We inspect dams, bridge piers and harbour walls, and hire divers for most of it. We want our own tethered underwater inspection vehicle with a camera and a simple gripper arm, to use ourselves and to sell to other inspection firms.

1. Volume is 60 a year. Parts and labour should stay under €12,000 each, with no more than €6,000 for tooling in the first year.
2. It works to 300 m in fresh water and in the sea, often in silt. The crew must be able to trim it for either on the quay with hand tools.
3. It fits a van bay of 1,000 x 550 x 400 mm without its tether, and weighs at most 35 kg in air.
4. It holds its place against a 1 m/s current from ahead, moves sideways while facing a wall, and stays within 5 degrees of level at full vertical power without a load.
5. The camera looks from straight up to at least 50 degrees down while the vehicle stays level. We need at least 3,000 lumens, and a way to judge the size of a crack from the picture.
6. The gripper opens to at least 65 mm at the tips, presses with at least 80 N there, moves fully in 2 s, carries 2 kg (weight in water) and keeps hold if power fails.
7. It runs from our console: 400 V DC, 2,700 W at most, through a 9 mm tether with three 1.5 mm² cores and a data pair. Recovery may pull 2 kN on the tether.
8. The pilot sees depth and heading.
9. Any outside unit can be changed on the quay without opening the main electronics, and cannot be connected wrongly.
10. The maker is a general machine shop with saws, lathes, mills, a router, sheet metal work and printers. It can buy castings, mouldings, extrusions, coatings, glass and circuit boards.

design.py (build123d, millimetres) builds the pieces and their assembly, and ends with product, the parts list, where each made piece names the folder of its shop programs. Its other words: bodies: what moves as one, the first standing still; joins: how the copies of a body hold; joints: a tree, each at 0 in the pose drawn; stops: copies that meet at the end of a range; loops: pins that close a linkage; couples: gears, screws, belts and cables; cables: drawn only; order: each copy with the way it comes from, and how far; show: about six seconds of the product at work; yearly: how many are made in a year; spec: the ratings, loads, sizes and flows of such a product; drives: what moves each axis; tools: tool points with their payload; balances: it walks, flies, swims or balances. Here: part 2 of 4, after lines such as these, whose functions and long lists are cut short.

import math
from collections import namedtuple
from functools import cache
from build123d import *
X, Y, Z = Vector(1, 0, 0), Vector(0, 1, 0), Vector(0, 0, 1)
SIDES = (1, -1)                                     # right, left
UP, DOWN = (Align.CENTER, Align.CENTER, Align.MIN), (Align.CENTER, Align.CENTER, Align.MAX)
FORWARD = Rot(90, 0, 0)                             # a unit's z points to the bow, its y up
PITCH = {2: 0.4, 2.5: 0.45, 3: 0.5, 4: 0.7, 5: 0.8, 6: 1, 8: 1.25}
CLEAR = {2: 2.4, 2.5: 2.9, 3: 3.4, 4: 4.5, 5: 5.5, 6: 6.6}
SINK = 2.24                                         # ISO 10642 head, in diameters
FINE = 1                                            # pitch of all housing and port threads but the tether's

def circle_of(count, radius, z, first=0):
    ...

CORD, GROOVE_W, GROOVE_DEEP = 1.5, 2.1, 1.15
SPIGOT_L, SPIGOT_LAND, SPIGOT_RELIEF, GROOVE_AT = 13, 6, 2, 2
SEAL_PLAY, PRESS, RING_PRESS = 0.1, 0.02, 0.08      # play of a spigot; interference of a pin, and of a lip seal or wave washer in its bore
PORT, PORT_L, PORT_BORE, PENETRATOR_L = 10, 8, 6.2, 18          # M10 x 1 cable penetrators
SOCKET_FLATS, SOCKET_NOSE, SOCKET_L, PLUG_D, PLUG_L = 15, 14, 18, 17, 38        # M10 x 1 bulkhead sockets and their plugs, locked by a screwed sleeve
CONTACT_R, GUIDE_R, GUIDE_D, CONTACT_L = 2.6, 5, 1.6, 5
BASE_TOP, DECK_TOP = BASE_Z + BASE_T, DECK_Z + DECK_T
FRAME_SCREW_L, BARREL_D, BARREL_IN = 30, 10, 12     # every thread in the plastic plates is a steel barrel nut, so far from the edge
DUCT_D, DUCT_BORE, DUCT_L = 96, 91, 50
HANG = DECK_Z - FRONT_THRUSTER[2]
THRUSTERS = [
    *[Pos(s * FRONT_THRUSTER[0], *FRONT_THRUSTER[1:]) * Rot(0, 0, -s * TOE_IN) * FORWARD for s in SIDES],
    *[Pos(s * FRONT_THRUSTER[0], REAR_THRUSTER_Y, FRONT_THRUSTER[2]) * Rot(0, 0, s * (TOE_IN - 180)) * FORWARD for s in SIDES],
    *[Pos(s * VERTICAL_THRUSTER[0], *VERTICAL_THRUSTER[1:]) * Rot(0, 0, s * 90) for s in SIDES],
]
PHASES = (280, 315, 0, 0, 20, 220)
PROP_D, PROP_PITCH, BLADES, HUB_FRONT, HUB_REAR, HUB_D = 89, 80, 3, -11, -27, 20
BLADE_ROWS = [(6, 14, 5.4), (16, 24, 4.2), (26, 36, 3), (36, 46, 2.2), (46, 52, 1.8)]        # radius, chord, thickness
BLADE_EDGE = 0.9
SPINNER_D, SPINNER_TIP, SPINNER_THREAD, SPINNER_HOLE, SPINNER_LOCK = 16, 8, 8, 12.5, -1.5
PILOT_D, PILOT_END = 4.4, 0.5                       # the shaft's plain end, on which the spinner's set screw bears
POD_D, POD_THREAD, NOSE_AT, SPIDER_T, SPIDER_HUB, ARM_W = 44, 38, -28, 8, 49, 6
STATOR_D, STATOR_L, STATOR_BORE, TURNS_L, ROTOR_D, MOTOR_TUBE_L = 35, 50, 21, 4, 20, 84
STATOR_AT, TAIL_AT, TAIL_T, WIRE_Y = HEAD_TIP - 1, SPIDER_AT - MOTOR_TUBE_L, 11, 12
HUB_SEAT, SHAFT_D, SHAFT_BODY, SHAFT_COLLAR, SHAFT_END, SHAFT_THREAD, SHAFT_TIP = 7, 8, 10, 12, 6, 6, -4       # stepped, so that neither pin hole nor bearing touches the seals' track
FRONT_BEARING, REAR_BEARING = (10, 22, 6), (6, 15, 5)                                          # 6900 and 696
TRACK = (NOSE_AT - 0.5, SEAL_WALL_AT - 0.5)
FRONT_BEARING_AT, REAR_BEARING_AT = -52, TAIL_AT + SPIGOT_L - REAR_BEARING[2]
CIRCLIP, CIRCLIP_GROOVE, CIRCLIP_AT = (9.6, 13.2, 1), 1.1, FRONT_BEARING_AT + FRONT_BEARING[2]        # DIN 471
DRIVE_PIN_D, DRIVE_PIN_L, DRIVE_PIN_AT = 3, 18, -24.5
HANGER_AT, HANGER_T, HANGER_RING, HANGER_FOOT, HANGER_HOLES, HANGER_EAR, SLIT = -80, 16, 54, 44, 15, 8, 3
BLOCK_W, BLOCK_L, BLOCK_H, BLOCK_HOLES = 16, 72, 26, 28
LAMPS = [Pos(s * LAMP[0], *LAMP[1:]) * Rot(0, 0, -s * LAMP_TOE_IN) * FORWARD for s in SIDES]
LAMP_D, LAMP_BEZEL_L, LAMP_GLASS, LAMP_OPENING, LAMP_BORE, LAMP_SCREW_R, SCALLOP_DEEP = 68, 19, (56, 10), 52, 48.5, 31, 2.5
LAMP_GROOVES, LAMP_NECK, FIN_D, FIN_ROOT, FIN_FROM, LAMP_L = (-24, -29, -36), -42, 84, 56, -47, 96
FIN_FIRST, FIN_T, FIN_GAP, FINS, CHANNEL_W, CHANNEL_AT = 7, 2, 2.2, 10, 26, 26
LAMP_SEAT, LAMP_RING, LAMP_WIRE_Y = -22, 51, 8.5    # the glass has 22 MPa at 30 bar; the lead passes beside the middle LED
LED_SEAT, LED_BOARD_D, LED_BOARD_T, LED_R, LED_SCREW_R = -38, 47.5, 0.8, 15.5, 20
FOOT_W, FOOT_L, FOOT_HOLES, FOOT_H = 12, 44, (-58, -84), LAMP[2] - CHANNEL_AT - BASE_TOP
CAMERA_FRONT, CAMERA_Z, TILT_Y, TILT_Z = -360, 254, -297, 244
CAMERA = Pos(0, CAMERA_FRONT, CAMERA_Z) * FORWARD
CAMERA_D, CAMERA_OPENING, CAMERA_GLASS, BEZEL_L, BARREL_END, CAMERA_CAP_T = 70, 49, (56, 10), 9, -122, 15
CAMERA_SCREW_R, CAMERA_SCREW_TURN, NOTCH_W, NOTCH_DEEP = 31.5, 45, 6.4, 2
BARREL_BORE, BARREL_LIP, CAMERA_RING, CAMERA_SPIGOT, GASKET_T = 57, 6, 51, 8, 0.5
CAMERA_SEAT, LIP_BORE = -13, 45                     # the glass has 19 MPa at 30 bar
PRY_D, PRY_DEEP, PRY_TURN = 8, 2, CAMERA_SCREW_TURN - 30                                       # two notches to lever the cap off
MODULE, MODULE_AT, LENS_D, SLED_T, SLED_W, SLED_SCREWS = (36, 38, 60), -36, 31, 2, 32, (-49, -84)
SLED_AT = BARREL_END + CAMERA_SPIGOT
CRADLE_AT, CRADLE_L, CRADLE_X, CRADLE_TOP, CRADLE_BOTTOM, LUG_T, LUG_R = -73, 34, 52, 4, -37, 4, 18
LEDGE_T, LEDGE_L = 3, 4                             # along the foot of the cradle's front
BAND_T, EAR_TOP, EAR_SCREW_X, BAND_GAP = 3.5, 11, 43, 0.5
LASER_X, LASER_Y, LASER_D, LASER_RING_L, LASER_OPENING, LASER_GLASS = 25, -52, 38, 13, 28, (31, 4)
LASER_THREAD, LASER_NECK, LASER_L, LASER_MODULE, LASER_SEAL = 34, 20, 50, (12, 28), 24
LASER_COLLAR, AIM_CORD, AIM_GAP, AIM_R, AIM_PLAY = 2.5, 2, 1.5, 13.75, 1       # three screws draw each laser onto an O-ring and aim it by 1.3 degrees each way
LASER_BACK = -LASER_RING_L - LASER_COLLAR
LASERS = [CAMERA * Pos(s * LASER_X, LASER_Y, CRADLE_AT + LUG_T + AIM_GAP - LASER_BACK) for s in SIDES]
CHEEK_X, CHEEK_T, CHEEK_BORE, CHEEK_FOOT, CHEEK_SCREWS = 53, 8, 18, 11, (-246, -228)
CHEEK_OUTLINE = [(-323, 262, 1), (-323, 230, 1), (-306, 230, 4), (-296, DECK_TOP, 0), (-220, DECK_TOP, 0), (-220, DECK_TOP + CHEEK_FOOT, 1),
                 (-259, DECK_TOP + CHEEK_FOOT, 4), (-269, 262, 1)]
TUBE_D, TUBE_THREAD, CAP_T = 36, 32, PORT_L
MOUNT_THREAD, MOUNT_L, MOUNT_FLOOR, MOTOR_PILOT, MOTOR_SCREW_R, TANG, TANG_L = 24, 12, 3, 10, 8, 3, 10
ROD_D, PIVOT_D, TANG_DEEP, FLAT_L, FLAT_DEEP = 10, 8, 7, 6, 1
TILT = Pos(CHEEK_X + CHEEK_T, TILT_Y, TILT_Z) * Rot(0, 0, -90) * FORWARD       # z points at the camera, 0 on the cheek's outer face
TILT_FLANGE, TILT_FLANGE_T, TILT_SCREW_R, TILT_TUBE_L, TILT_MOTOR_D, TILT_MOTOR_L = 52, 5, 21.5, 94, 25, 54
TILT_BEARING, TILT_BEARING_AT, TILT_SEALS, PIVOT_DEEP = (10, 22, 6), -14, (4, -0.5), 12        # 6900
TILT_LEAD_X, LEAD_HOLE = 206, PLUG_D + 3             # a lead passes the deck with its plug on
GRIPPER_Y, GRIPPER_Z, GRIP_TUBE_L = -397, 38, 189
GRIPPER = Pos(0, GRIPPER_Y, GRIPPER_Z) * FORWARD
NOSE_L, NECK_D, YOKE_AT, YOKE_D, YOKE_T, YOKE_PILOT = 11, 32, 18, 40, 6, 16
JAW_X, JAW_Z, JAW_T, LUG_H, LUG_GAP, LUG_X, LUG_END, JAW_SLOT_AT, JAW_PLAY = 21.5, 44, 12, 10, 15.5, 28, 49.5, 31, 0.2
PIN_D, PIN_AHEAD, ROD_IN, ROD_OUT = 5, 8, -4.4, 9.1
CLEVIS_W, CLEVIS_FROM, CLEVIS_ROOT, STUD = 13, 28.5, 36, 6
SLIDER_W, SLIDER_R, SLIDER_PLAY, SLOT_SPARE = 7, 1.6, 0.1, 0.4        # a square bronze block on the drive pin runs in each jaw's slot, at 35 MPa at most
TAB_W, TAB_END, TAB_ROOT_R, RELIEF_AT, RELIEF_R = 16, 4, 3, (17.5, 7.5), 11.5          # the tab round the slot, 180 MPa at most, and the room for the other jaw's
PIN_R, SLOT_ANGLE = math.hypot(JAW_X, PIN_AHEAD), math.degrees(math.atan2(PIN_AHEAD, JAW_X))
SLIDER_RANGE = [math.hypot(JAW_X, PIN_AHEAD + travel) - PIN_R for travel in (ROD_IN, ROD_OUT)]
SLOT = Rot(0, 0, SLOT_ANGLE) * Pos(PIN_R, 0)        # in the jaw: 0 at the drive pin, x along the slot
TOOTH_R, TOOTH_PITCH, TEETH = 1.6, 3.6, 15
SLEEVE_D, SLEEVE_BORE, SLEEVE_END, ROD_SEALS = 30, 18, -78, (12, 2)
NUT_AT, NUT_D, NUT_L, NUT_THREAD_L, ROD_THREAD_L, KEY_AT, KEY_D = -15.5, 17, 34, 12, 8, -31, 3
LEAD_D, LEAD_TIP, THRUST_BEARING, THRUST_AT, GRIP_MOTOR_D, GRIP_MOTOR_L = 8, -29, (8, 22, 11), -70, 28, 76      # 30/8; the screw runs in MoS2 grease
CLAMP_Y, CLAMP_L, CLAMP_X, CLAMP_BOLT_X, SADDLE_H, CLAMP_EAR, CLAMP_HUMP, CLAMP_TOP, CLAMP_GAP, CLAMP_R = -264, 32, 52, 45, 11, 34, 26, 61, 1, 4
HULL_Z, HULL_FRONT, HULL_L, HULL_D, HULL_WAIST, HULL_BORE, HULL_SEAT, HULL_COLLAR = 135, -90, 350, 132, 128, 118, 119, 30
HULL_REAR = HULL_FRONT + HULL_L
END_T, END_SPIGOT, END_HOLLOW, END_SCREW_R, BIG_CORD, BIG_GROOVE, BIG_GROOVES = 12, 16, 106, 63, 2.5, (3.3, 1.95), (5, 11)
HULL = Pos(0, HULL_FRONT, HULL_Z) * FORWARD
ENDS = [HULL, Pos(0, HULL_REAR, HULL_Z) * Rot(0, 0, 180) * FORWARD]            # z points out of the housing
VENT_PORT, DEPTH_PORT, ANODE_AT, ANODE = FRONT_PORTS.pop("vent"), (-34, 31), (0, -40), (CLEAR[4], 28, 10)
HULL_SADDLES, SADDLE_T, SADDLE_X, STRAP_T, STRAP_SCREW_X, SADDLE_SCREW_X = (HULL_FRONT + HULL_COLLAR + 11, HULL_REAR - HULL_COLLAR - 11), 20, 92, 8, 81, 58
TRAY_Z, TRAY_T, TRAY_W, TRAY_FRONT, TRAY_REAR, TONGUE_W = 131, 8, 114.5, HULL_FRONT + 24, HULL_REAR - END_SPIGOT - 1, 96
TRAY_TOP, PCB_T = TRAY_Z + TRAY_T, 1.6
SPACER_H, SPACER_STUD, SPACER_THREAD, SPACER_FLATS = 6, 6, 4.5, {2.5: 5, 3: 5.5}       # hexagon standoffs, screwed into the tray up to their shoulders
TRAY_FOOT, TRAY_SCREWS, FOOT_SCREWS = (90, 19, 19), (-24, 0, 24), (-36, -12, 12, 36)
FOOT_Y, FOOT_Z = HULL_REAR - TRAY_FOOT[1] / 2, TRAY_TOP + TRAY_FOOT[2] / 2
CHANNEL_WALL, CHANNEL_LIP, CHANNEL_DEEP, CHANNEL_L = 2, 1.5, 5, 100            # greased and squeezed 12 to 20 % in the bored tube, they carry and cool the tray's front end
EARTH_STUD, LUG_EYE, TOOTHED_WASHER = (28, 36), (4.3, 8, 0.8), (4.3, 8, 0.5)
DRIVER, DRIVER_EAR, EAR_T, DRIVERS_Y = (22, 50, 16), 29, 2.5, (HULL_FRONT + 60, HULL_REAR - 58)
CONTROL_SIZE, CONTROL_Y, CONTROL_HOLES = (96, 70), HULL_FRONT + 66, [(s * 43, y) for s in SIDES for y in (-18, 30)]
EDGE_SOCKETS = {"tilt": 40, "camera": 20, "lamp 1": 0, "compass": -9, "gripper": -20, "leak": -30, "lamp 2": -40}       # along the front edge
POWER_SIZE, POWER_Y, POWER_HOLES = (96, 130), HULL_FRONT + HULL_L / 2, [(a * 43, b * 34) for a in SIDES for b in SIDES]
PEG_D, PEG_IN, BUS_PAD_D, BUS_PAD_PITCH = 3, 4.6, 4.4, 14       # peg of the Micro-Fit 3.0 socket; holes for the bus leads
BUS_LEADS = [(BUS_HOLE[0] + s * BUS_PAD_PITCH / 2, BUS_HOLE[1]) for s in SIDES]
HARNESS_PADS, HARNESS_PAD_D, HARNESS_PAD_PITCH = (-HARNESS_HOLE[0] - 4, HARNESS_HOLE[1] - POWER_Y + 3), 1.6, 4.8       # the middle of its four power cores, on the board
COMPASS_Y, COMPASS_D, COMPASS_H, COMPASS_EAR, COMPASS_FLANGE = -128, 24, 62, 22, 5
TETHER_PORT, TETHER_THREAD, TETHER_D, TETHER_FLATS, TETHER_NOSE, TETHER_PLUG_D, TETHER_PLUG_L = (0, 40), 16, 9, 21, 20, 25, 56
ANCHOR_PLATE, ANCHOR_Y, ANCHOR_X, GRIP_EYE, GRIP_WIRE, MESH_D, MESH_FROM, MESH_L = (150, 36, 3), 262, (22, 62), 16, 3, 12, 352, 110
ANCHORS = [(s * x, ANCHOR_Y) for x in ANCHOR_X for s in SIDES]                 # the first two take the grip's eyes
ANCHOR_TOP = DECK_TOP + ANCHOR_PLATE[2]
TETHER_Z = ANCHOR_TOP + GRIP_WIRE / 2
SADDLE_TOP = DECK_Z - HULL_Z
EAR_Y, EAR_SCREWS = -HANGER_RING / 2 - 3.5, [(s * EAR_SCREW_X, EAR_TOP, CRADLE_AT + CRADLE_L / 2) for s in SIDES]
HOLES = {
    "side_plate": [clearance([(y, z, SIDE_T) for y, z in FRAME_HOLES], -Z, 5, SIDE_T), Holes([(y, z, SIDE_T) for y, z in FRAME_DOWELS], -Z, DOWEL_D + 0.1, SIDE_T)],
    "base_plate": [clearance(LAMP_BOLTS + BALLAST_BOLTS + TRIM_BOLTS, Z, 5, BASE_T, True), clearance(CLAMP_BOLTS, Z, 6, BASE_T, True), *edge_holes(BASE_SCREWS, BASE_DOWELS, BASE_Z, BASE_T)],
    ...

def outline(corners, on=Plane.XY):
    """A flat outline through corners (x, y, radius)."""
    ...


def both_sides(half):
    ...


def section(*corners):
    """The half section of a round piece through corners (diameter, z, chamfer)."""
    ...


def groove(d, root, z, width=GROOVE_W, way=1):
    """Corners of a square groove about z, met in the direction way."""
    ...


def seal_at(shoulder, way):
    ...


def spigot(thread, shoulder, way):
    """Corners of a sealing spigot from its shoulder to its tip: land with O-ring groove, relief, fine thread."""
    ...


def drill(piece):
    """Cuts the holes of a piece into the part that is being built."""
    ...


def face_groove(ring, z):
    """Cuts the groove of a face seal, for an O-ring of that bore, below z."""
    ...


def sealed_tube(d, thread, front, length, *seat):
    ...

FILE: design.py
def make_propeller_shaft():
    with BuildPart() as part:
        step, rear = HUB_FRONT - 2.5, REAR_BEARING_AT + REAR_BEARING[2]
        revolve(section((0, PILOT_END), (PILOT_D, PILOT_END, 0.3), (PILOT_D, SHAFT_TIP), (SHAFT_THREAD, SHAFT_TIP, 0.7),
                        (SHAFT_THREAD, step + 2), (4.6, step + 2), (4.6, step), (HUB_SEAT, step, 0.4), (HUB_SEAT, HUB_REAR), (SHAFT_D, TRACK[0]), (SHAFT_D, TRACK[1]), (SHAFT_BODY, TRACK[1], 0.3),
                        *groove(SHAFT_BODY, CIRCLIP[0], CIRCLIP_AT + CIRCLIP_GROOVE / 2, CIRCLIP_GROOVE, -1), (SHAFT_BODY, FRONT_BEARING_AT), (SHAFT_COLLAR, FRONT_BEARING_AT, 0.2),
                        (SHAFT_COLLAR, STATOR_AT, 0.2), (SHAFT_BODY, STATOR_AT),                # the collar places head bearing and rotor
                        (SHAFT_BODY, rear + 3), (8, rear + 2), (8, rear), (SHAFT_END, rear), (SHAFT_END, REAR_BEARING_AT - 0.5, 0.4), (0, REAR_BEARING_AT - 0.5)), Axis.Z)
        drill("propeller_shaft")
    return part.part


@cache
def make_left_propeller():
    """Three wide, square-tipped blades of constant pitch; a slot across the hub takes the drive pin."""
    with BuildPart() as blade:
        for radius, chord, thick in BLADE_ROWS:
            with BuildSketch(Plane.YZ.offset(radius)):
                with BuildLine(Plane.XY * Pos(0, (HUB_FRONT + HUB_REAR) / 2) * Rot(0, 0, -math.degrees(math.atan2(PROP_PITCH, 2 * math.pi * radius)))):
                    for s in SIDES:
                        ThreePointArc((-s * chord / 2, s * BLADE_EDGE / 2), (0, s * thick / 2), (s * chord / 2, s * BLADE_EDGE / 2))
                        Line((s * chord / 2, s * BLADE_EDGE / 2), (s * chord / 2, -s * BLADE_EDGE / 2))
                make_face()
        loft()
        Cylinder(PROP_D / 2, 4 * DUCT_L, mode=Mode.INTERSECT)
    with BuildPart() as part:
        revolve(section((0, HUB_FRONT), (SPINNER_D, HUB_FRONT), (HUB_D, HUB_REAR), (0, HUB_REAR)), Axis.Z)
        with PolarLocations(0, BLADES):
            add(blade.part)
        Cylinder((HUB_SEAT + 0.2) / 2, 4 * DUCT_L, mode=Mode.SUBTRACT)
        with Locations((0, 0, DRIVE_PIN_AT + DRIVE_PIN_D / 2)):
            Box(HUB_D + 0.6, DRIVE_PIN_D + 0.2, 10, align=DOWN, mode=Mode.SUBTRACT)
    return part.part


def make_right_propeller():
    with BuildPart() as part:
        add(make_left_propeller())
        mirror(about=Plane.XZ, mode=Mode.REPLACE)
    return part.part


def make_spinner():
    with BuildPart() as part:
        with BuildSketch(Plane.XZ) as half:
            with BuildLine():
                Polyline((0, SPINNER_TIP), (0, HUB_FRONT), (SPINNER_D / 2, HUB_FRONT), (SPINNER_D / 2, HUB_FRONT + 5))
                flank = TangentArc((SPINNER_D / 2, HUB_FRONT + 5), (4, SPINNER_TIP - 2.4), tangent=(0, 1))
                TangentArc((0, SPINNER_TIP), flank @ 1, tangent=(1, 0))
            make_face()
        revolve(axis=Axis.Z)
        with Locations((0, 0, HUB_FRONT)):
            Cylinder(SHAFT_THREAD / 2, SPINNER_THREAD, align=UP, mode=Mode.SUBTRACT)
            Cylinder((SHAFT_THREAD - PITCH[6]) / 2, SPINNER_HOLE, align=UP, mode=Mode.SUBTRACT)
        drill("spinner")
    return part.part


def make_hanger():
    with BuildPart() as part:
        with BuildSketch(Plane.XY.offset(HANGER_AT)) as plan:
            Circle(HANGER_RING / 2)
            add(outline(both_sides([(0, EAR_Y - 5), (HANGER_EAR, EAR_Y - 5, 1), (HANGER_EAR, HANG - 9, 4.5), (HANGER_FOOT / 2, HANG - 9, 1), (HANGER_FOOT / 2, HANG, 1), (0, HANG)])))
            fillet([v for v in plan.vertices() if abs(abs(v.X) - HANGER_EAR) < 0.01 and 0 < v.Y < HANGER_RING / 2], 4.5)
            Circle(POD_D / 2, mode=Mode.SUBTRACT)
            Rectangle(SLIT, HANG, align=(Align.CENTER, Align.MAX), mode=Mode.SUBTRACT)
        extrude(amount=HANGER_T, dir=Z)
        drill("hanger")
    return part.part


def make_thruster_block():
    with BuildPart() as part:
        Box(BLOCK_W, BLOCK_L, BLOCK_H, align=DOWN)
        drill("thruster_block")
    return part.part


# Lamp

def make_lamp_bezel():
    with BuildPart() as part:
        seat = LAMP_SEAT + LAMP_GLASS[1] + 0.8 * GASKET_T
        revolve(section((LAMP_D, -LAMP_BEZEL_L, 0.5), (LAMP_D, -4), (LAMP_D - 3, 0), (LAMP_GLASS[0] + 4, 0), (LAMP_GLASS[0] + 1, -SCALLOP_DEEP), (LAMP_GLASS[0] + 1, seat + 3), (LAMP_OPENING, seat + 2),
                        (LAMP_OPENING, seat), (LAMP_GLASS[0] + 0.3, seat), (LAMP_GLASS[0] + 0.3, -LAMP_BEZEL_L, 0.3)), Axis.Z)
        with Locations(*circle_of(6, LAMP_SCREW_R + 2, 0, 30)):
            Cylinder(9, SCALLOP_DEEP, align=DOWN, mode=Mode.SUBTRACT)
        drill("lamp_bezel")
    return part.part


def make_lamp_body():
    with BuildPart() as part:
        rings = [c for z in LAMP_GROOVES for c in groove(LAMP_D, LAMP_D - 1.4, z, FIN_GAP, -1)]
        fins = [c for k in range(FINS) for c in groove(FIN_D, FIN_ROOT, FIN_FROM - FIN_FIRST - FIN_GAP / 2 - k * (FIN_T + FIN_GAP), FIN_GAP, -1)]
        revolve(section((LAMP_BORE, LAMP_SEAT, 0.3), (LAMP_GLASS[0] + 0.3, LAMP_SEAT), (LAMP_GLASS[0] + 0.3, -LAMP_BEZEL_L, 0.3), (LAMP_D, -LAMP_BEZEL_L, 0.5), *rings, (LAMP_D, LAMP_NECK),
                        (LAMP_D - 8, LAMP_NECK), (LAMP_D - 8, FIN_FROM), (FIN_D, FIN_FROM), *fins, (FIN_D, -LAMP_L), (0, -LAMP_L), (0, LED_SEAT), (LAMP_BORE, LED_SEAT)), Axis.Z)
        with BuildSketch(Plane.XY.offset(FIN_FROM)):
            with PolarLocations(CHANNEL_AT + CHANNEL_W / 2, 4):
                RectangleRounded(CHANNEL_W, CHANNEL_W, 6.5)
        extrude(amount=-LAMP_L, mode=Mode.SUBTRACT)
        face_groove(LAMP_RING, LAMP_SEAT)
        drill("lamp_body")
    return part.part


def make_lamp_foot():
    with BuildPart() as part:
        with Locations((0, -CHANNEL_AT - FOOT_H / 2, sum(FOOT_HOLES) / 2)):
            Box(FOOT_W, FOOT_H, FOOT_L)
        drill("lamp_foot")
    return part.part


def board(size, holes, d=3.2):
    with BuildPart() as part:
        with BuildSketch():
            RectangleRounded(*size, 3)
            with Locations(*holes):
                Circle(d / 2, mode=Mode.SUBTRACT)
        extrude(amount=PCB_T)
    return part.part


def make_led_board():
    """Thin, with heavy copper; it lies on heat paste on the solid seat."""
    with BuildPart() as part:
        Cylinder(LED_BOARD_D / 2, LED_BOARD_T, align=UP)
        with Locations(*circle_of(6, LED_SCREW_R, 0, 30)):
            Hole(1.1)
    return part.part


# Camera and its tilt

def make_camera_bezel():
    with BuildPart() as part:
        seat = CAMERA_SEAT + CAMERA_GLASS[1] + 0.8 * GASKET_T
        revolve(section((CAMERA_D, -BEZEL_L, 0.3), (CAMERA_D, 0, 1), (CAMERA_OPENING, 0, 0.6), (CAMERA_OPENING, seat), (CAMERA_GLASS[0] + 0.3, seat), (CAMERA_GLASS[0] + 0.3, -BEZEL_L, 0.3)), Axis.Z)
        with BuildSketch():
            with PolarLocations(CAMERA_SCREW_R + NOTCH_W / 2, 6, CAMERA_SCREW_TURN):
                SlotCenterToCenter(NOTCH_W, NOTCH_W)
        extrude(amount=-NOTCH_DEEP, mode=Mode.SUBTRACT)
        drill("camera_bezel")
    return part.part


def make_camera_barrel():
    with BuildPart() as part:
        revolve(section((CAMERA_D, BARREL_END, 0.4), (CAMERA_D, -BEZEL_L, 0.3), (CAMERA_GLASS[0] + 0.3, -BEZEL_L, 0.3), (CAMERA_GLASS[0] + 0.3, CAMERA_SEAT), (LIP_BORE, CAMERA_SEAT, 0.4),
                        (LIP_BORE, CAMERA_SEAT - BARREL_LIP), (BARREL_BORE, CAMERA_SEAT - BARREL_LIP), (BARREL_BORE, BARREL_END + 1.2), (BARREL_BORE + 0.9, BARREL_END)), Axis.Z)
        face_groove(CAMERA_RING, CAMERA_SEAT)
        drill("camera_barrel")
    return part.part


def make_camera_cap():
    with BuildPart() as part:
        back, land = BARREL_END - CAMERA_CAP_T, BARREL_BORE - SEAL_PLAY
        revolve(section((PORT, back), (CAMERA_D, back, 1), (CAMERA_D, BARREL_END, 0.4), (land, BARREL_END), *groove(land, BARREL_BORE - 2 * GROOVE_DEEP, seal_at(BARREL_END, 1)),
                        (land, SLED_AT, 0.6), (PORT - FINE, SLED_AT), (PORT - FINE, back + PORT_L + 2), (PORT, back + PORT_L + 2)), Axis.Z)
        with Locations(*circle_of(2, CAMERA_D / 2, BARREL_END, PRY_TURN)):
            Cylinder(PRY_D / 2, PRY_DEEP, align=DOWN, mode=Mode.SUBTRACT)
        drill("camera_cap")
    return part.part


def make_camera_sled():
    with BuildPart() as part:
        top, front = -MODULE[1] / 2, MODULE_AT - 4
        extrude(outline([(top, front), (top, SLED_AT + SLED_T, SLED_T), (-4, SLED_AT + SLED_T), (-4, SLED_AT), (top - SLED_T, SLED_AT, 2 * SLED_T), (top - SLED_T, front)], Plane.YZ), SLED_W / 2, both=True)
        with Locations(*[Plane((0, top, z), z_dir=Y) for z in SLED_SCREWS], *[Plane((x, y, z + SLED_T)) for x, y, z in HOLES["camera_cap"][1].at]):
            Cylinder(CLEAR[3] / 2, SLED_T, align=DOWN, mode=Mode.SUBTRACT)
    return part.part


def make_camera_cradle():
    with BuildPart() as part:
        lasers = [(s * LASER_X, LASER_Y) for s in SIDES]
        with BuildSketch(Plane.XY.offset(CRADLE_AT)):
            add(outline(both_sides([(0, CRADLE_TOP), (CRADLE_X, CRADLE_TOP), (CRADLE_X, CRADLE_BOTTOM), (LASER_X + LUG_R, CRADLE_BOTTOM, 4.5), (LASER_X + LUG_R, LASER_Y - LUG_R, 15), (0, LASER_Y - LUG_R)])))
            with Locations((0, CAMERA_D / 2)):
                SlotCenterToCenter(CAMERA_D, CAMERA_D, rotation=90, mode=Mode.SUBTRACT)
            with Locations(*lasers):
                Circle((LASER_NECK + AIM_PLAY) / 2, mode=Mode.SUBTRACT)
        extrude(amount=CRADLE_L + LEDGE_L, dir=Z)
        with BuildSketch(Plane.XY.offset(CRADLE_AT + CRADLE_L)):
            Rectangle(4 * CRADLE_X, 4 * CAMERA_D)
            for s in SIDES:
                add(outline([(s * LASER_X, CRADLE_BOTTOM + LEDGE_T), (s * 2 * CRADLE_X, CRADLE_BOTTOM + LEDGE_T), (s * 2 * CRADLE_X, LASER_Y), (s * LASER_X, LASER_Y)]), mode=Mode.SUBTRACT)
        extrude(amount=LEDGE_L, dir=Z, mode=Mode.SUBTRACT)
        with BuildSketch(Plane.XY.offset(CRADLE_AT + LUG_T)):
            with Locations(*lasers):
                Circle(LASER_D / 2 + AIM_PLAY)
            with Locations((0, CRADLE_BOTTOM - 5)):
                Rectangle(2 * CRADLE_X, CAMERA_D, align=(Align.CENTER, Align.MAX))
        extrude(amount=CRADLE_L + LEDGE_L, dir=Z, mode=Mode.SUBTRACT)
        drill("camera_cradle")
    return part.part


def make_camera_band():
    with BuildPart() as part:
        with BuildSketch(Plane.XY.offset(CRADLE_AT)) as plan:
            Circle(CAMERA_D / 2 + BAND_T)
            Rectangle(2 * CRADLE_X, 2 * EAR_TOP)
            fillet([v for v in plan.vertices() if v.Y > 0 and abs(v.X) < CRADLE_X - 1], 4.1)
            Circle(CAMERA_D / 2, mode=Mode.SUBTRACT)
            with Locations((0, CRADLE_TOP + BAND_GAP)):
                Rectangle(4 * CRADLE_X, CAMERA_D, align=(Align.CENTER, Align.MAX), mode=Mode.SUBTRACT)
        extrude(amount=CRADLE_L)
        drill("camera_band")
    return part.part


def make_laser_ring():
    with BuildPart() as part:
        seat = -2 - LASER_GLASS[1]
        revolve(section((LASER_D, -LASER_RING_L, 0.3), (LASER_D, 0, 0.8), (LASER_OPENING, 0, 0.4), (LASER_OPENING, -2), (LASER_GLASS[0] + 0.3, -2), (LASER_GLASS[0] + 0.3, seat + 1.5),
                        (LASER_THREAD + 0.3, seat + 1.5), (LASER_THREAD + 0.3, seat - 0.5), (LASER_THREAD, seat - 0.5), (LASER_THREAD, -LASER_RING_L)), Axis.Z)
    return part.part


def make_laser_body():
    with BuildPart() as part:
        seat, floor = -2 - LASER_GLASS[1], PORT_L + 2 - LASER_L
        revolve(section((LASER_MODULE[0] + 0.1, seat, 0.3), (LASER_THREAD, seat, 0.6), (LASER_THREAD, -LASER_RING_L, 0.6), (LASER_THREAD - 2, -LASER_RING_L),
                        (LASER_THREAD - 2, LASER_BACK), (LASER_NECK, LASER_BACK), (LASER_NECK, -LASER_L, 0.8),
                        (PORT, -LASER_L), (PORT, floor), (LASER_MODULE[0] + 0.1, floor)), Axis.Z)
        face_groove(LASER_SEAL, seat)
        drill("laser_body")
    return part.part


def make_cheek():
    with BuildPart() as part:
        extrude(outline(CHEEK_OUTLINE), CHEEK_T, dir=Z)
        with Locations((TILT_Y, TILT_Z)):
            Hole(CHEEK_BORE / 2)
        chamfer([e for e in part.edges().filter_by(GeomType.CIRCLE) if abs(e.radius - CHEEK_BORE / 2) < 0.01], 0.3)
        drill("cheek")
    return part.part


def make_idler_bush():
    with BuildPart() as part:
        face = CHEEK_T + CHEEK_X - CRADLE_X - 0.2       # the flange is caught between cheek and cradle
        revolve(section((PIVOT_D + 0.2, -2, 0.3), (CHEEK_BORE + 0.06, -2, 0.5), (CHEEK_BORE + 0.06, CHEEK_T), (24, CHEEK_T), (24, face), (PIVOT_D + 0.2, face, 0.3)), Axis.Z)
    return part.part


def rod_grooves(places):
    """Corners of the O-ring grooves in a bore for the 10 mm rod, front to rear."""
    return [c for z in places for c in groove(ROD_D + 0.05, ROD_D + 2 * GROOVE_DEEP, z, way=-1)]


def mount_socket(bearing, at):
    """Corners of a bearing's seat and of the thread behind it, in which a motor mount or a ring clamps the outer ring."""
    return [(bearing[1], at + bearing[2]), (bearing[1], at + 0.5, 0.3), (MOUNT_THREAD + 0.3, at + 0.5), (MOUNT_THREAD + 0.3, at - 1.5), (MOUNT_THREAD, at - 1.5), (MOUNT_THREAD, at - 8)]


def make_tilt_head():
    with BuildPart() as part:
        seat, end, tip = TILT_BEARING_AT + TILT_BEARING[2], TILT_BEARING_AT - 8, -TILT_FLANGE_T - SPIGOT_L
        revolve(section((SLEEVE_D, end, 0.5), (SLEEVE_D, tip), *reversed(spigot(TUBE_THREAD, -TILT_FLANGE_T, -1)), (TUBE_THREAD + 1 - SEAL_PLAY, -TILT_FLANGE_T), (TILT_FLANGE, -TILT_FLANGE_T),
                        (TILT_FLANGE, 0), (CHEEK_BORE - 0.05, 0), (CHEEK_BORE - 0.05, CHEEK_T, 0.5), (ROD_D + 0.05, CHEEK_T, 0.3), *rod_grooves(TILT_SEALS), (ROD_D + 0.05, seat + 2.5, 0.3),
                        (17, seat + 2.5), (17, seat), *mount_socket(TILT_BEARING, TILT_BEARING_AT)), Axis.Z)
        Box(2 * TILT_FLANGE, TUBE_D, 4 * TILT_FLANGE, mode=Mode.INTERSECT)
        drill("tilt_head")
    return part.part


def make_tilt_tube():
    return sealed_tube(TUBE_D, TUBE_THREAD, -TILT_FLANGE_T, TILT_TUBE_L)


def make_tilt_shaft():
    """The flat lies on a thinner tip, and a cone leads the O-rings onto their track."""
    with BuildPart() as part:
        tip, collar, end = CHEEK_X + CHEEK_T - CRADLE_X + PIVOT_DEEP, TILT_BEARING_AT + TILT_BEARING[2], TILT_BEARING_AT - MOUNT_L + 3.5
        revolve(section((0, tip), (PIVOT_D, tip, 0.8), (PIVOT_D, tip - PIVOT_DEEP), (ROD_D, tip - PIVOT_DEEP - 2.5), (ROD_D, collar + 2), (13, collar + 2), (13, collar), (ROD_D, collar),
                        (ROD_D, end, 0.4), (0, end)), Axis.Z)
        with Locations((0, 0, end + TANG_DEEP)):
            Box(2 * ROD_D, TANG + 0.05, TANG_L, align=DOWN, mode=Mode.SUBTRACT)
        with Locations((FLAT_DEEP - PIVOT_D / 2, 0, tip - PIVOT_DEEP / 2)):           # the flat for the set screw
            Box(2, ROD_D, FLAT_L, align=(Align.MAX, Align.CENTER, Align.CENTER), mode=Mode.SUBTRACT)
    return part.part


def make_motor_mount():
    with BuildPart() as part:
        floor = MOUNT_FLOOR - MOUNT_L
        revolve(section((MOTOR_PILOT + 0.05, -MOUNT_L, 0.3), (MOUNT_THREAD, -MOUNT_L, 0.6), (MOUNT_THREAD, 0, 0.6), (17, 0), (17, -0.5), (14, -0.5), (14, floor), (MOTOR_PILOT + 0.05, floor)), Axis.Z)
        drill("motor_mount")
    return part.part


def make_pod_cap():
    with BuildPart() as part:
        revolve(section((PORT, -CAP_T), (TUBE_D, -CAP_T, 1), (TUBE_D, 0, 0.3), (TUBE_THREAD + 1 - SEAL_PLAY, 0), *spigot(TUBE_THREAD, 0, 1), (22, SPIGOT_L, 0.5), (22, 0), (PORT, 0)), Axis.Z)
    return part.part


# Gripper

def make_gripper_tube():
    return sealed_tube(TUBE_D, TUBE_THREAD, 0, GRIP_TUBE_L)


def make_gripper_nose():
    with BuildPart() as part:
        front, floor = CLEVIS_FROM + ROD_IN, NUT_AT + ROD_OUT          # clevis and nut stop on these faces
        revolve(section((SLEEVE_D, SLEEVE_END, 0.5), (SLEEVE_D, -SPIGOT_L), *reversed(spigot(TUBE_THREAD, 0, -1)), (TUBE_THREAD + 1 - SEAL_PLAY, 0), (TUBE_D, 0, 0.6), (TUBE_D, NOSE_L, 1),
                        (NECK_D, NOSE_L), (NECK_D, YOKE_AT, 0.3), (YOKE_PILOT - 0.05, YOKE_AT), (YOKE_PILOT - 0.05, front, 0.5), (ROD_D + 0.05, front, 0.3), *rod_grooves(ROD_SEALS),
                        (ROD_D + 0.05, floor), (SLEEVE_BORE, floor), (SLEEVE_BORE, THRUST_AT + THRUST_BEARING[2]), *mount_socket(THRUST_BEARING, THRUST_AT)), Axis.Z)
        with BuildSketch(Plane.XZ):                     # the key's slot
            with Locations((0, KEY_AT + (ROD_IN + ROD_OUT) / 2)):
                SlotCenterToCenter(ROD_OUT - ROD_IN + 2, KEY_D + 0.2, rotation=90)
        extrude(amount=-SLEEVE_D, mode=Mode.SUBTRACT)
        drill("gripper_nose")
    return part.part


def make_lead_screw():
    with BuildPart() as part:
        end = THRUST_AT - MOUNT_L + 3.5
        revolve(section((0, LEAD_TIP), (LEAD_D, LEAD_TIP, 0.8), (LEAD_D, THRUST_AT), (11, THRUST_AT, 0.2), (11, end, 0.4), (0, end)), Axis.Z)
        with Locations((0, 0, end + TANG_DEEP)):
            Box(2 * ROD_D, TANG + 0.05, TANG_L, align=DOWN, mode=Mode.SUBTRACT)
    return part.part


def make_drive_nut():
    with BuildPart() as part:
        rear, thread = NUT_AT - NUT_L, NUT_AT - ROD_THREAD_L - 1
        revolve(section((ROD_D, NUT_AT), (NUT_D, NUT_AT, 0.5), (NUT_D, rear, 0.5), (LEAD_D, rear), (LEAD_D, rear + NUT_THREAD_L), (ROD_D - FINE, rear + NUT_THREAD_L), (ROD_D - FINE, thread), (ROD_D, thread)), Axis.Z)
        drill("drive_nut")
    return part.part


def make_push_rod():
    with BuildPart() as part:
        tip, rear = CLEVIS_ROOT - 0.5, NUT_AT - ROD_THREAD_L
        revolve(section((0, tip), (STUD, tip, 0.7), (STUD, CLEVIS_FROM + 2), (4.6, CLEVIS_FROM + 2), (4.6, CLEVIS_FROM), (ROD_D, CLEVIS_FROM, 0.6), (ROD_D, rear, 0.7), (0, rear)), Axis.Z)
    return part.part


def make_clevis():
    with BuildPart() as part:
        half, end = CLEVIS_W / 2, JAW_Z + PIN_AHEAD + 5.5
        extrude(outline([(-half, CLEVIS_FROM, 1), (half, CLEVIS_FROM, 1), (half, end, 5), (-half, end, 5)], Plane.XZ), LUG_H, both=True)
        extrude(outline(both_sides([(0, CLEVIS_FROM), (half, CLEVIS_FROM), (half, CLEVIS_FROM + 2.5), (LUG_H, CLEVIS_FROM + 5.5), (LUG_H, end), (0, end)]), Plane.YZ), half, both=True, mode=Mode.INTERSECT)
        with Locations((0, 0, CLEVIS_ROOT)):
            Box(2 * CLEVIS_W, JAW_T + 2 * JAW_PLAY, end, align=UP, mode=Mode.SUBTRACT)
        drill("clevis")
    return part.part


def make_yoke():
    with BuildPart() as part:
        face = YOKE_AT + YOKE_T
        with Locations((0, 0, YOKE_AT)):
            Cylinder(YOKE_D / 2, YOKE_T, align=UP)
        for s in SIDES:
            extrude(outline([(s * LUG_GAP, YOKE_AT), (s * (YOKE_D / 2 + 0.5), YOKE_AT), (s * LUG_X, JAW_Z - 2, 20), (s * LUG_X, LUG_END, 2), (s * LUG_GAP, LUG_END)], Plane.XZ), LUG_H, both=True)
        with Locations((0, 0, JAW_SLOT_AT)):
            Box(4 * LUG_X, JAW_T + 2 * JAW_PLAY, LUG_END, align=UP, mode=Mode.SUBTRACT)
        Cylinder(YOKE_PILOT / 2, face, align=UP, mode=Mode.SUBTRACT)
        chamfer([e for e in part.edges().filter_by(GeomType.CIRCLE) if abs(e.radius - YOKE_PILOT / 2) < 0.01 and e.center().Z < face - 1], 0.3)
        drill("yoke")
    return part.part

def make_jaw():
    """x toward the other jaw, y to the tip, 0 at the pivot. Tab and tip are halved, so that the same piece, turned over, crosses them."""
    near, far = SLIDER_RANGE[0] - SLIDER_W / 2 - SLOT_SPARE, SLIDER_RANGE[1] + SLIDER_W / 2 + SLOT_SPARE
    with BuildPart() as part:
        with BuildSketch(Plane.XY.offset(-JAW_T / 2)) as plan:
            with BuildLine():
                ThreePointArc((-7, -2.5), (-15.5, 36), (-3.7, 76))
                Line((-3.7, 76), (8.5, 81))
                bite = ThreePointArc((8.5, 81), (4, 50), (16, 13))
                Polyline((16, 13), (12, 0), (12, -7.5), (0, -7.5))
                TangentArc((0, -7.5), (-7, -2.5), tangent=(-1, 0))
            make_face()
            with Locations(SLOT * Pos((far + TAB_END - PIN_R) / 2, 0)):
                SlotOverall(PIN_R + far + TAB_END, TAB_W)
            for corner in ((15, 14, 0), (12, -4, 0)):
                fillet(plan.vertices().sort_by_distance(corner)[0], TAB_ROOT_R)
            with BuildSketch(mode=Mode.SUBTRACT) as window:
                with BuildLine():
                    ThreePointArc((-6.5, 9.5), (-12.2, 34), (-8.8, 56.5))
                    Line((-8.8, 56.5), (-0.5, 56.5))
                    ThreePointArc((-0.5, 56.5), (1.4, 36), (10, 11))
                    Line((10, 11), (-6.5, 9.5))
                make_face()
                fillet(window.vertices().group_by(Axis.Y)[-1], 4.1)
                fillet(window.vertices().sort_by(Axis.Y)[:2], 7)
            along = [0.1 + k * TOOTH_PITCH / bite.length for k in range(TEETH)]
            with Locations(*[bite @ t + (bite % t).cross(Z) * -0.7 for t in along]):
                Circle(TOOTH_R, mode=Mode.SUBTRACT)
            with Locations(SLOT * Pos((near + far) / 2, 0)):
                RectangleRounded(far - near, SLIDER_W + SLIDER_PLAY, SLIDER_R, mode=Mode.SUBTRACT)
        extrude(amount=JAW_T, dir=Z)
        with BuildSketch(Plane.XY.offset(-JAW_PLAY / 2)):
            with Locations(RELIEF_AT, SLOT * Pos(SLIDER_RANGE[1], 0)):
                Circle(RELIEF_R)
            add(outline([(10, 52.5), (20, 90), (-20, 90), (-20, 70.5)]))
        extrude(amount=JAW_T, dir=Z, mode=Mode.SUBTRACT)
        drill("jaw")
    return part.part


def make_jaw_slider():
    with BuildPart() as part:
        with BuildSketch():
            RectangleRounded(SLIDER_W, SLIDER_W, SLIDER_R)
        extrude(amount=JAW_T / 2 - JAW_PLAY)
        drill("jaw_slider")
    return part.part


def clamp_plan():
    """Saddle and clamp from above, with rounded ears."""
    return outline(both_sides([(CLAMP_X, 0, CLAMP_R), (CLAMP_X, CLAMP_L, CLAMP_R)]), Plane.XZ)


def make_gripper_saddle():
    with BuildPart() as part:
        with BuildSketch():
            add(outline(both_sides([(0, BASE_TOP), (CLAMP_X, BASE_TOP), (CLAMP_X, BASE_TOP + SADDLE_H, 1), (0, BASE_TOP + SADDLE_H)])))
            with Locations((0, GRIPPER_Z)):
                Circle(TUBE_D / 2, mode=Mode.SUBTRACT)
        extrude(amount=CLAMP_L, dir=Z)
        extrude(clamp_plan(), CLAMP_TOP, dir=Y, mode=Mode.INTERSECT)
        drill("gripper_saddle")
    return part.part


def make_gripper_clamp():
    with BuildPart() as part:
        with BuildSketch():
            sole = BASE_TOP + SADDLE_H + CLAMP_GAP
            add(outline(both_sides([(0, sole), (CLAMP_X, sole), (CLAMP_X, CLAMP_EAR, 1), (CLAMP_HUMP, CLAMP_EAR, 4.5), (CLAMP_HUMP, CLAMP_TOP, 14), (0, CLAMP_TOP)])))
            with Locations((0, GRIPPER_Z - TUBE_D / 2)):
                SlotCenterToCenter(TUBE_D, TUBE_D, rotation=90, mode=Mode.SUBTRACT)
        extrude(amount=CLAMP_L, dir=Z)
        extrude(clamp_plan(), CLAMP_TOP, dir=Y, mode=Mode.INTERSECT)
        drill("gripper_clamp")
    return part.part


# Electronics housing

def make_housing_tube():
    with BuildPart() as part:
        end = [(HULL_WAIST, -HULL_COLLAR), (HULL_D, -HULL_COLLAR + 2), (HULL_D, 0, 0.4), (HULL_SEAT + 1.2, 0), (HULL_SEAT, -1.8), (HULL_SEAT, -END_SPIGOT - 2), (HULL_BORE, -END_SPIGOT - 3)]
        revolve(section(*end, *[(d, -HULL_L - z, *rest) for d, z, *rest in reversed(end)]), Axis.Z)
        drill("housing_tube")
    return part.part


def end_cap(piece):
    with BuildPart() as part:
        land = HULL_SEAT - SEAL_PLAY
        grooves = [c for z in BIG_GROOVES for c in groove(land, HULL_SEAT - 2 * BIG_GROOVE[1], -z, BIG_GROOVE[0], -1)]
        revolve(section((0, END_T), (HULL_D, END_T, 0.4), (HULL_D, 0, 0.4), (land, 0), *grooves, (land, -END_SPIGOT, 0.8), (END_HOLLOW, -END_SPIGOT, 0.5), (END_HOLLOW, 0), (0, 0)), Axis.Z)
        drill(piece)
    return part.part


def make_front_cap():
    return end_cap("front_cap")


def make_rear_cap():
    return end_cap("rear_cap")


def make_housing_saddle():
    with BuildPart() as part:
        with BuildSketch():
            add(outline(both_sides([(0, 0.5), (SADDLE_X, 0.5), (SADDLE_X, 25, 10), (SADDLE_SCREW_X + 10, SADDLE_TOP, 3), (0, SADDLE_TOP)])))
            Circle(HULL_WAIST / 2, mode=Mode.SUBTRACT)
        extrude(amount=SADDLE_T, dir=Z)
        drill("housing_saddle")
    return part.part


def make_housing_strap():
    with BuildPart() as part:
        with BuildSketch() as plan:
            Circle(HULL_WAIST / 2 + STRAP_T)
            Rectangle(2 * SADDLE_X, 24)
            fillet([v for v in plan.vertices() if v.Y < 0 and abs(v.X) < SADDLE_X - 1], 4.2)
            Circle(HULL_WAIST / 2, mode=Mode.SUBTRACT)
            with Locations((0, -0.5)):
                Rectangle(4 * SADDLE_X, HULL_D, align=(Align.CENTER, Align.MIN), mode=Mode.SUBTRACT)
        extrude(amount=SADDLE_T)
        drill("housing_strap")
    return part.part


def tray_outline():
    """The tongue reaches into the hollow of the rear cap."""
    return outline(both_sides([(TRAY_W / 2, TRAY_FRONT, 4), (TRAY_W / 2, TRAY_REAR, 4), (TONGUE_W / 2, TRAY_REAR, 0.5), (TONGUE_W / 2, HULL_REAR - 0.5, 4)]), Plane.XY.offset(TRAY_Z))


def make_tray():
    with BuildPart() as part:
        extrude(tray_outline(), TRAY_T, dir=Z)
        drill("tray")
    return part.part


def make_tray_foot():
    with BuildPart() as part:
        Box(*TRAY_FOOT)
        drill("tray_foot")
    return part.part


def make_power_board():
    with BuildPart() as part:
        add(board(POWER_SIZE, POWER_HOLES))
        with Locations(*[(-x, y - POWER_Y) for x, y in BUS_LEADS]):
            Hole(BUS_PAD_D / 2)
        with Locations(HARNESS_PADS), GridLocations(HARNESS_PAD_PITCH, 0, 4, 1):
            Hole(HARNESS_PAD_D / 2)
    return part.part


def make_control_board():
    with BuildPart() as part:
        add(board(CONTROL_SIZE, CONTROL_HOLES))
        with Locations((EDGE_SOCKETS["gripper"], PEG_IN - CONTROL_SIZE[1] / 2)):
            Hole(PEG_D / 2)
    return part.part


# Bought parts

CAP_HEAD = {2: (3.8, 1.5), 2.5: (4.5, 2), 3: (5.5, 2.5), 4: (7, 3), 5: (8.5, 4)}       # ISO 4762: across, key
BUTTON_HEAD = {2.5: (4.7, 1.5, 1.5), 3: (5.7, 1.65, 2), 5: (9.5, 2.75, 3), 6: (10.5, 3.3, 4)}          # ISO 7380: across, high, key
NUT = {4: (7, 5), 5: (8, 6.2), 6: (10, 7), 8: (13, 4)}                                 # across flats, high


def with_socket(corners, key, top, deep):
    with BuildPart() as part:
        revolve(section(*corners), Axis.Z)
        with BuildSketch(Plane.XY.offset(top)):
            RegularPolygon(key / 2, 6, major_radius=False)
        extrude(amount=-deep, mode=Mode.SUBTRACT)
    return part.part


@cache
def cap_screw(d, length):
    across, key = CAP_HEAD[d]
    return with_socket([(0, d), (across, d, d / 10), (across, 0), (d, 0), (d, -length, 0.12 * d), (0, -length)], key, d, 0.55 * d)


@cache
def button_screw(d, length):
    across, high, key = BUTTON_HEAD[d]
    return with_socket([(0, high), (0.45 * across, high), (0.8 * across, 0.6 * high), (across, 0.15 * high), (across, 0), (d, 0), (d, -length, 0.12 * d), (0, -length)], key, high, 0.6 * high)


@cache
def flange_screw():
    """ISO 7380-2, M5."""
    return with_socket([(0, 2.75), (4.3, 2.75), (7.6, 1.9), (9.2, 1), (11.8, 1, 0.3), (11.8, 0), (5, 0), (5, -FRAME_SCREW_L, 0.6), (0, -FRAME_SCREW_L)], 3, 2.75, 1.6)


def barrel_nut(length):
    """Its M5 thread runs along x; a slot in one end turns it."""
    with BuildPart() as part:
        revolve(section((0, -length / 2), (BARREL_D, -length / 2, 0.4), (BARREL_D, length / 2, 0.4), (0, length / 2)), Axis.Z)
        Cylinder(5 / 2, 2 * BARREL_D, rotation=(0, 90, 0), mode=Mode.SUBTRACT)
        with Locations((0, 0, length / 2)):
            Box(2 * BARREL_D, 1.2, 1, align=DOWN, mode=Mode.SUBTRACT)
    return part.part


@cache
def sunk_screw(d, length):
    return with_socket([(0, 0), (SINK * d, 0), (d, (1 - SINK) * d / 2), (d, -length, 0.1 * d), (0, -length)], 0.65 * d, 0, 0.44 * d)


def set_screw(d, length):
    return with_socket([(0, 0), (d, 0), (d, -length, 0.12 * d), (0, -length)], d / 2, 0, 2)


def make_pivot_screw():
    """ISO 7379 shoulder screw."""
    shoulder = -2 * LUG_H
    return with_socket([(0, 3.5), (8, 3.5, 0.5), (8, 0), (PIN_D - 0.03, 0), (PIN_D - 0.03, shoulder), (4, shoulder), (4, shoulder - 7, 0.5), (0, shoulder - 7)], 2.5, 3.5, 2)


@cache
def nut(d, locking=True):
    flats, high = NUT[d]
    with BuildPart() as part:
        with BuildSketch():
            RegularPolygon(flats / 2, 6, major_radius=False)
        extrude(amount=high - 1.7 * locking)
        Cylinder(0.46 * flats, high, align=UP)
        Hole(d / 2)
    return part.part


def standoff(d):
    """z = 0 at its shoulder; the stud points to -z."""
    with BuildPart() as part:
        with BuildSketch():
            RegularPolygon(SPACER_FLATS[d] / 2, 6, major_radius=False)
        extrude(amount=SPACER_H)
        revolve(section((0, 0), (d, 0), (d, -SPACER_STUD, 0.12 * d), (0, -SPACER_STUD)), Axis.Z)
        with Locations((0, 0, SPACER_H)):
            Cylinder(d / 2, SPACER_THREAD, align=DOWN, mode=Mode.SUBTRACT)
    return part.part


def sleeve(bore, d, length, start=0):
    with BuildPart() as part:
        revolve(section((bore, start), (d, start), (d, start + length), (bore, start + length)), Axis.Z)
    return part.part


def dowel(d, length):
    with BuildPart() as part:
        revolve(section((0, 0), (d, 0, d / 10), (d, length, d / 10), (0, length)), Axis.Z)
    return part.part


@cache
def o_ring(bore, cord=CORD):
    with BuildPart() as part:
        Torus((bore + cord) / 2, cord / 2)
    return part.part


def inner_ring(bearing):
    bore, outside, width = bearing
    return sleeve(bore, bore + 0.32 * (outside - bore), width)


def outer_ring(bearing):
    bore, outside, width = bearing
    race = bore + 0.32 * (outside - bore) + 0.5
    with BuildPart() as part:
        revolve(section((race, 0), (outside, 0, 0.3), (outside, width, 0.3), (race, width)), Axis.Z)
    return part.part


def port_fitting(thread, flats, length, bore):
    """A fitting that seals on the wall's face with an O-ring of its own; the thread points to -z."""
    with BuildPart() as part:
        revolve(section((bore, -PORT_L), (thread, -PORT_L, 0.6), (thread, 0), (flats - 2, 0), (flats - 2, length, 1), (bore, length)), Axis.Z)
        with BuildSketch():
            RegularPolygon(flats / 2, 6, major_radius=False)
            if bore:
                Circle(bore / 2, mode=Mode.SUBTRACT)
        extrude(amount=6)
    return part.part


def pin_pattern(count, d, guide):
    """Places and diameters of a connector's contacts and of its guide pin."""
    return (circle_of(count, CONTACT_R, SOCKET_L), d), (circle_of(1, GUIDE_R, SOCKET_L, guide), GUIDE_D)


def bulkhead_socket(thread, flats, nose, pattern=()):
    """Sealed in itself and, by an O-ring, on the wall's face."""
    with BuildPart() as part:
        revolve(section((0, -PORT_L), (thread, -PORT_L, 0.6), (thread, 0), (nose, 0), (nose, SOCKET_L, 0.6), (0, SOCKET_L)), Axis.Z)
        with BuildSketch():
            RegularPolygon(flats / 2, 6, major_radius=False)
        extrude(amount=6)
        for places, d in pattern:
            with Locations(*places):
                Cylinder(d / 2 + 0.05, CONTACT_L + 0.5, align=DOWN, mode=Mode.SUBTRACT)
    return part.part


def cable_plug(nose, d, length, pattern=()):
    """Moulded onto its lead; the sleeve screws onto the socket's nose."""
    with BuildPart() as part:
        revolve(section((0, SOCKET_L), (nose, SOCKET_L), (nose, 8), (d, 8, 0.4), (d, SOCKET_L + 6, 1), (nose - 2, SOCKET_L + 6), (nose - 5, length), (0, length)), Axis.Z)
        for places, pin in pattern:
            with Locations(*places):
                Cylinder(pin / 2, CONTACT_L, align=DOWN)
    return part.part


def potted_unit(high):
    """Compass or depth sensor. A spigot, from which the moulded lead leaves, locates it in the deck."""
    with BuildPart() as part:
        revolve(section((0, -4), (LEAD_HOLE - 0.4, -4, 0.6), (LEAD_HOLE - 0.4, 0), (COMPASS_D, 0), (COMPASS_D, high, 1), (0, high)), Axis.Z)
        with BuildSketch():
            RectangleRounded(2 * COMPASS_EAR + 12, COMPASS_D + 2, 6)
            with Locations(*[(s * COMPASS_EAR, 0) for s in SIDES]):
                Circle(CLEAR[4] / 2, mode=Mode.SUBTRACT)
        extrude(amount=COMPASS_FLANGE)
    return part.part


def make_stator():
    with BuildPart() as part:
        revolve(section((STATOR_BORE, 0), (STATOR_D - 0.05, 0, 0.3), (STATOR_D - 0.05, TURNS_L - STATOR_L), (STATOR_D - 3, TURNS_L - STATOR_L), (STATOR_D - 3, -STATOR_L, 1), (STATOR_BORE, -STATOR_L)), Axis.Z)
    return part.part


def lip_seal(bore, seat, width):
    outside = seat + RING_PRESS
    with BuildPart() as part:
        revolve(section((bore, 0), (outside, 0, 0.3), (outside, width), (outside - 1.6, width), (outside - 1.6, 1.5), (bore + 1.6, 1.5), (bore + 1.6, width - 0.5), (bore, width - 0.5)), Axis.Z)
    return part.part


def make_reflector():
    """Seven cups; z = 0 on the board, three pegs clock it."""
    top, legs = LAMP_SEAT - LED_SEAT - LED_BOARD_T - 0.1, 2.4
    with BuildPart() as part:
        with Locations((0, 0, legs)):
            Cylinder((LAMP_BORE - 0.3) / 2, top - legs, align=UP)
        with Locations(*circle_of(3, LED_SCREW_R, 0, 90)):
            Cylinder(2, legs, align=UP)
            Cylinder(1, LED_BOARD_T - 0.1, align=DOWN)
        with Locations((0, 0, legs), *circle_of(6, LED_R, legs)):
            Cone(3, LED_R / 2 + 0.6, top - legs, align=UP, mode=Mode.SUBTRACT)
    return part.part


def make_camera_module():
    with BuildPart() as part:
        with Locations((0, 0, MODULE_AT)):
            Box(*MODULE, align=DOWN)
        front = CAMERA_SEAT - 1
        revolve(section((0, MODULE_AT), (LENS_D, MODULE_AT), (LENS_D, front, 0.6), (LENS_D - 4, front), (LENS_D - 6, front - 1.5), (20, front - 1.5), (18, front - 3), (8, front - 2), (0, front - 1.8)), Axis.Z)
        with Locations(*[Plane((0, -MODULE[1] / 2, z), z_dir=Y) for z in SLED_SCREWS]):
            Cylinder(1.5, 6, align=UP, mode=Mode.SUBTRACT)
    return part.part


def gear_motor(d, length):
    with BuildPart() as part:
        revolve(section((6.1, 2), (MOTOR_PILOT, 2), (MOTOR_PILOT, 0), (d, 0, 0.3), (d, -0.4 * length), (d - 0.6, -0.4 * length), (d - 0.6, -length, 0.5), (0, -length), (0, -8), (6.1, -8)), Axis.Z)
        with Locations(*[(s * MOTOR_SCREW_R, 0) for s in SIDES]):
            Cylinder(1.25, 5, align=DOWN, mode=Mode.SUBTRACT)
    return part.part


def motor_shaft():
    with BuildPart() as part:
        with Locations((0, 0, -7.9)):
            Cylinder(3, 7.9 + TANG_L, align=UP)
        with Locations(*[(0, s * (TANG / 2 + 2), 3) for s in SIDES]):
            Box(8, 4, TANG_L, align=UP, mode=Mode.SUBTRACT)
    return part.part


def eared_case(size, ear, ear_w):
    """A potted module on a base with two screw ears."""
    with BuildPart() as part:
        Box(*size, align=UP)
        Box(ear_w, 2 * ear + 8, EAR_T, align=UP)
        with Locations(*[(0, s * ear) for s in SIDES]):
            Hole(CLEAR[3] / 2)
    return part.part


def fitted_board(size, holes, d, *blocks):
    """A bought board with its tall parts (x, y, length, width, height)."""
    with BuildPart() as part:
        add(board(size, holes, d))
        for x, y, *block in blocks:
            with Locations((x, y, PCB_T)):
                Box(*block, align=UP)
    return part.part


def make_leak_probe():
    with BuildPart() as part:
        Box(14, 6, 4, align=DOWN)
    return part.part


def open_ring(bore, outside, thick):
    with BuildPart() as part:
        add(sleeve(bore, outside, thick))
        Box(outside, 2, thick, align=(Align.MIN, Align.CENTER, Align.MIN), mode=Mode.SUBTRACT)
    return part.part


def make_edge_channel():
    """z along the tray's edge, x outward from it."""
    with BuildPart() as part:
        half = TRAY_T / 2 + CHANNEL_LIP
        extrude(outline([(-CHANNEL_DEEP, -half), (CHANNEL_WALL, -half, 2), (CHANNEL_WALL, half, 2), (-CHANNEL_DEEP, half)]), CHANNEL_L / 2, both=True)
        Box(CHANNEL_DEEP, TRAY_T, CHANNEL_L, align=(Align.MAX, Align.CENTER, Align.CENTER), mode=Mode.SUBTRACT)
    return part.part


def grommet(bore, hole, rim):
    with BuildPart() as part:
        revolve(section((bore, -1.5, 0.4), (rim, -1.5, 0.6), *groove(rim, hole, TRAY_T / 2, TRAY_T), (rim, TRAY_T + 1.5, 0.6), (bore, TRAY_T + 1.5, 0.4)), Axis.Z)
    return part.part


def make_earth_lug():
    with BuildPart() as part:
        add(sleeve(*LUG_EYE))
        with Locations((9.5, 0)):
            Box(13, 3.5, LUG_EYE[2], align=UP)
        with Locations((12, 0)):
            Box(8, 3.5, 3, align=UP)
    return part.part


def make_tether_grip():
    with BuildPart() as part:
        with Locations(Plane((0, MESH_FROM, TETHER_Z), z_dir=Y)):
            Cylinder(MESH_D / 2, MESH_L, align=UP)
        for x, y in ANCHORS[:2]:
            start, end = Vector(x, y + GRIP_EYE / 2 - 1.5, TETHER_Z), Vector(math.copysign(MESH_D / 2 - 0.5, x), MESH_FROM + 4, TETHER_Z)
            with Locations((x, y, ANCHOR_TOP + GRIP_WIRE)):
                Cylinder(GRIP_EYE / 2, GRIP_WIRE, align=DOWN)
                Hole(CLEAR[6] / 2, GRIP_WIRE)
            with Locations(Plane(start, z_dir=end - start)):
                Cylinder(GRIP_WIRE / 2 - 0.1, (end - start).length, align=UP)
        with Locations(Plane((0, MESH_FROM - 10, TETHER_Z), z_dir=Y)):
            Cylinder(TETHER_D / 2 + 0.1, MESH_L + 10, align=UP, mode=Mode.SUBTRACT)
    return part.part


def make_console_plug():
    with BuildPart() as part:
        revolve(section((0, 0), (12, 0), (16, 25), (16, 45), (25, 45, 1), (25, 70, 1), (0, 70)), Axis.Z)
    return part.part


# Where the copies stand

FLIP = Rot(180, 0, 0)
ROTORS = [at * Rot(0, 0, phase) for at, phase in zip(THRUSTERS, PHASES)]
CONSOLE_PLUG = Pos(-110, 660, 12.5) * Rot(0, 0, -90) * FORWARD


def seat(point, way):
    """The place of a screw or nut at a point, its z along way."""
    return Location(Plane(point, z_dir=way))


def heads(piece, index, places=(Location(),), sunk=0):
    """The places of the screws in one set of a piece's holes, on each of its copies."""
    holes = HOLES[piece][index]
    return [at * seat(Vector(p) + holes.along * sunk, -holes.along) for at in places for p in holes.at]


def ports(end, points):
    return [ENDS[end] * Pos(*p, END_T) for p in points]


CHEEKS = [Location(Plane.YZ.offset(x)) for x in (CHEEK_X, -CHEEK_X - CHEEK_T)]
IDLER = Pos(-CHEEK_X - CHEEK_T, TILT_Y, TILT_Z) * Rot(0, 0, 90) * FORWARD
CLAMP = Pos(0, CLAMP_Y + CLAMP_L / 2, 0) * FORWARD
JAWS = [Pos(s * JAW_X, GRIPPER_Y - JAW_Z, GRIPPER_Z) * turn for s, turn in zip(SIDES, (Rot(0, 0, 180), FLIP))]
PIVOTS = [(s * JAW_X, JAW_Z) for s in SIDES] + [(0, JAW_Z + PIN_AHEAD)]
SADDLES = [Pos(0, y + SADDLE_T / 2, HULL_Z) * FORWARD for y in HULL_SADDLES]
TETHER_INLET = ENDS[1] * Pos(*TETHER_PORT, END_T)
ANODE_SEAT = ENDS[1] * Pos(*ANODE_AT, END_T)
TRAY_FOOT_AT = Pos(0, FOOT_Y, FOOT_Z)
EARTH = ENDS[1] * Pos(*EARTH_STUD) * FLIP * Rot(0, 0, 150)
TILT_END = -TILT_FLANGE_T - TILT_TUBE_L
POD_CAPS = [TILT * Pos(0, 0, TILT_END), GRIPPER * Pos(0, 0, -GRIP_TUBE_L)]
MOUNTS = [TILT * Pos(0, 0, TILT_BEARING_AT), GRIPPER * Pos(0, 0, THRUST_AT)]
MOTORS = [at * Pos(0, 0, -MOUNT_L) for at in MOUNTS]
LED_BOARDS = [at * Pos(0, 0, LED_SEAT) for at in LAMPS]
LEAK_PROBE = HULL * Pos(0, -47, 0)
OUTLETS = {                                             # the penetrator of each unit, z pointing out
    **{f"thruster {k + 1}": at * Pos(0, WIRE_Y, TAIL_AT - TAIL_T) * FLIP for k, at in enumerate(THRUSTERS)},
    **{f"lamp {k + 1}": at * Pos(0, LAMP_WIRE_Y, -LAMP_L) * FLIP for k, at in enumerate(LAMPS)},
    **{name: at * Pos(0, 0, -CAP_T) * FLIP for name, at in zip(("tilt", "gripper"), POD_CAPS)},
    "camera": CAMERA * Pos(0, 0, BARREL_END - CAMERA_CAP_T) * FLIP,
    **{f"laser {k + 1}": at * Pos(0, 0, -LASER_L) * FLIP for k, at in enumerate(LASERS)},
}
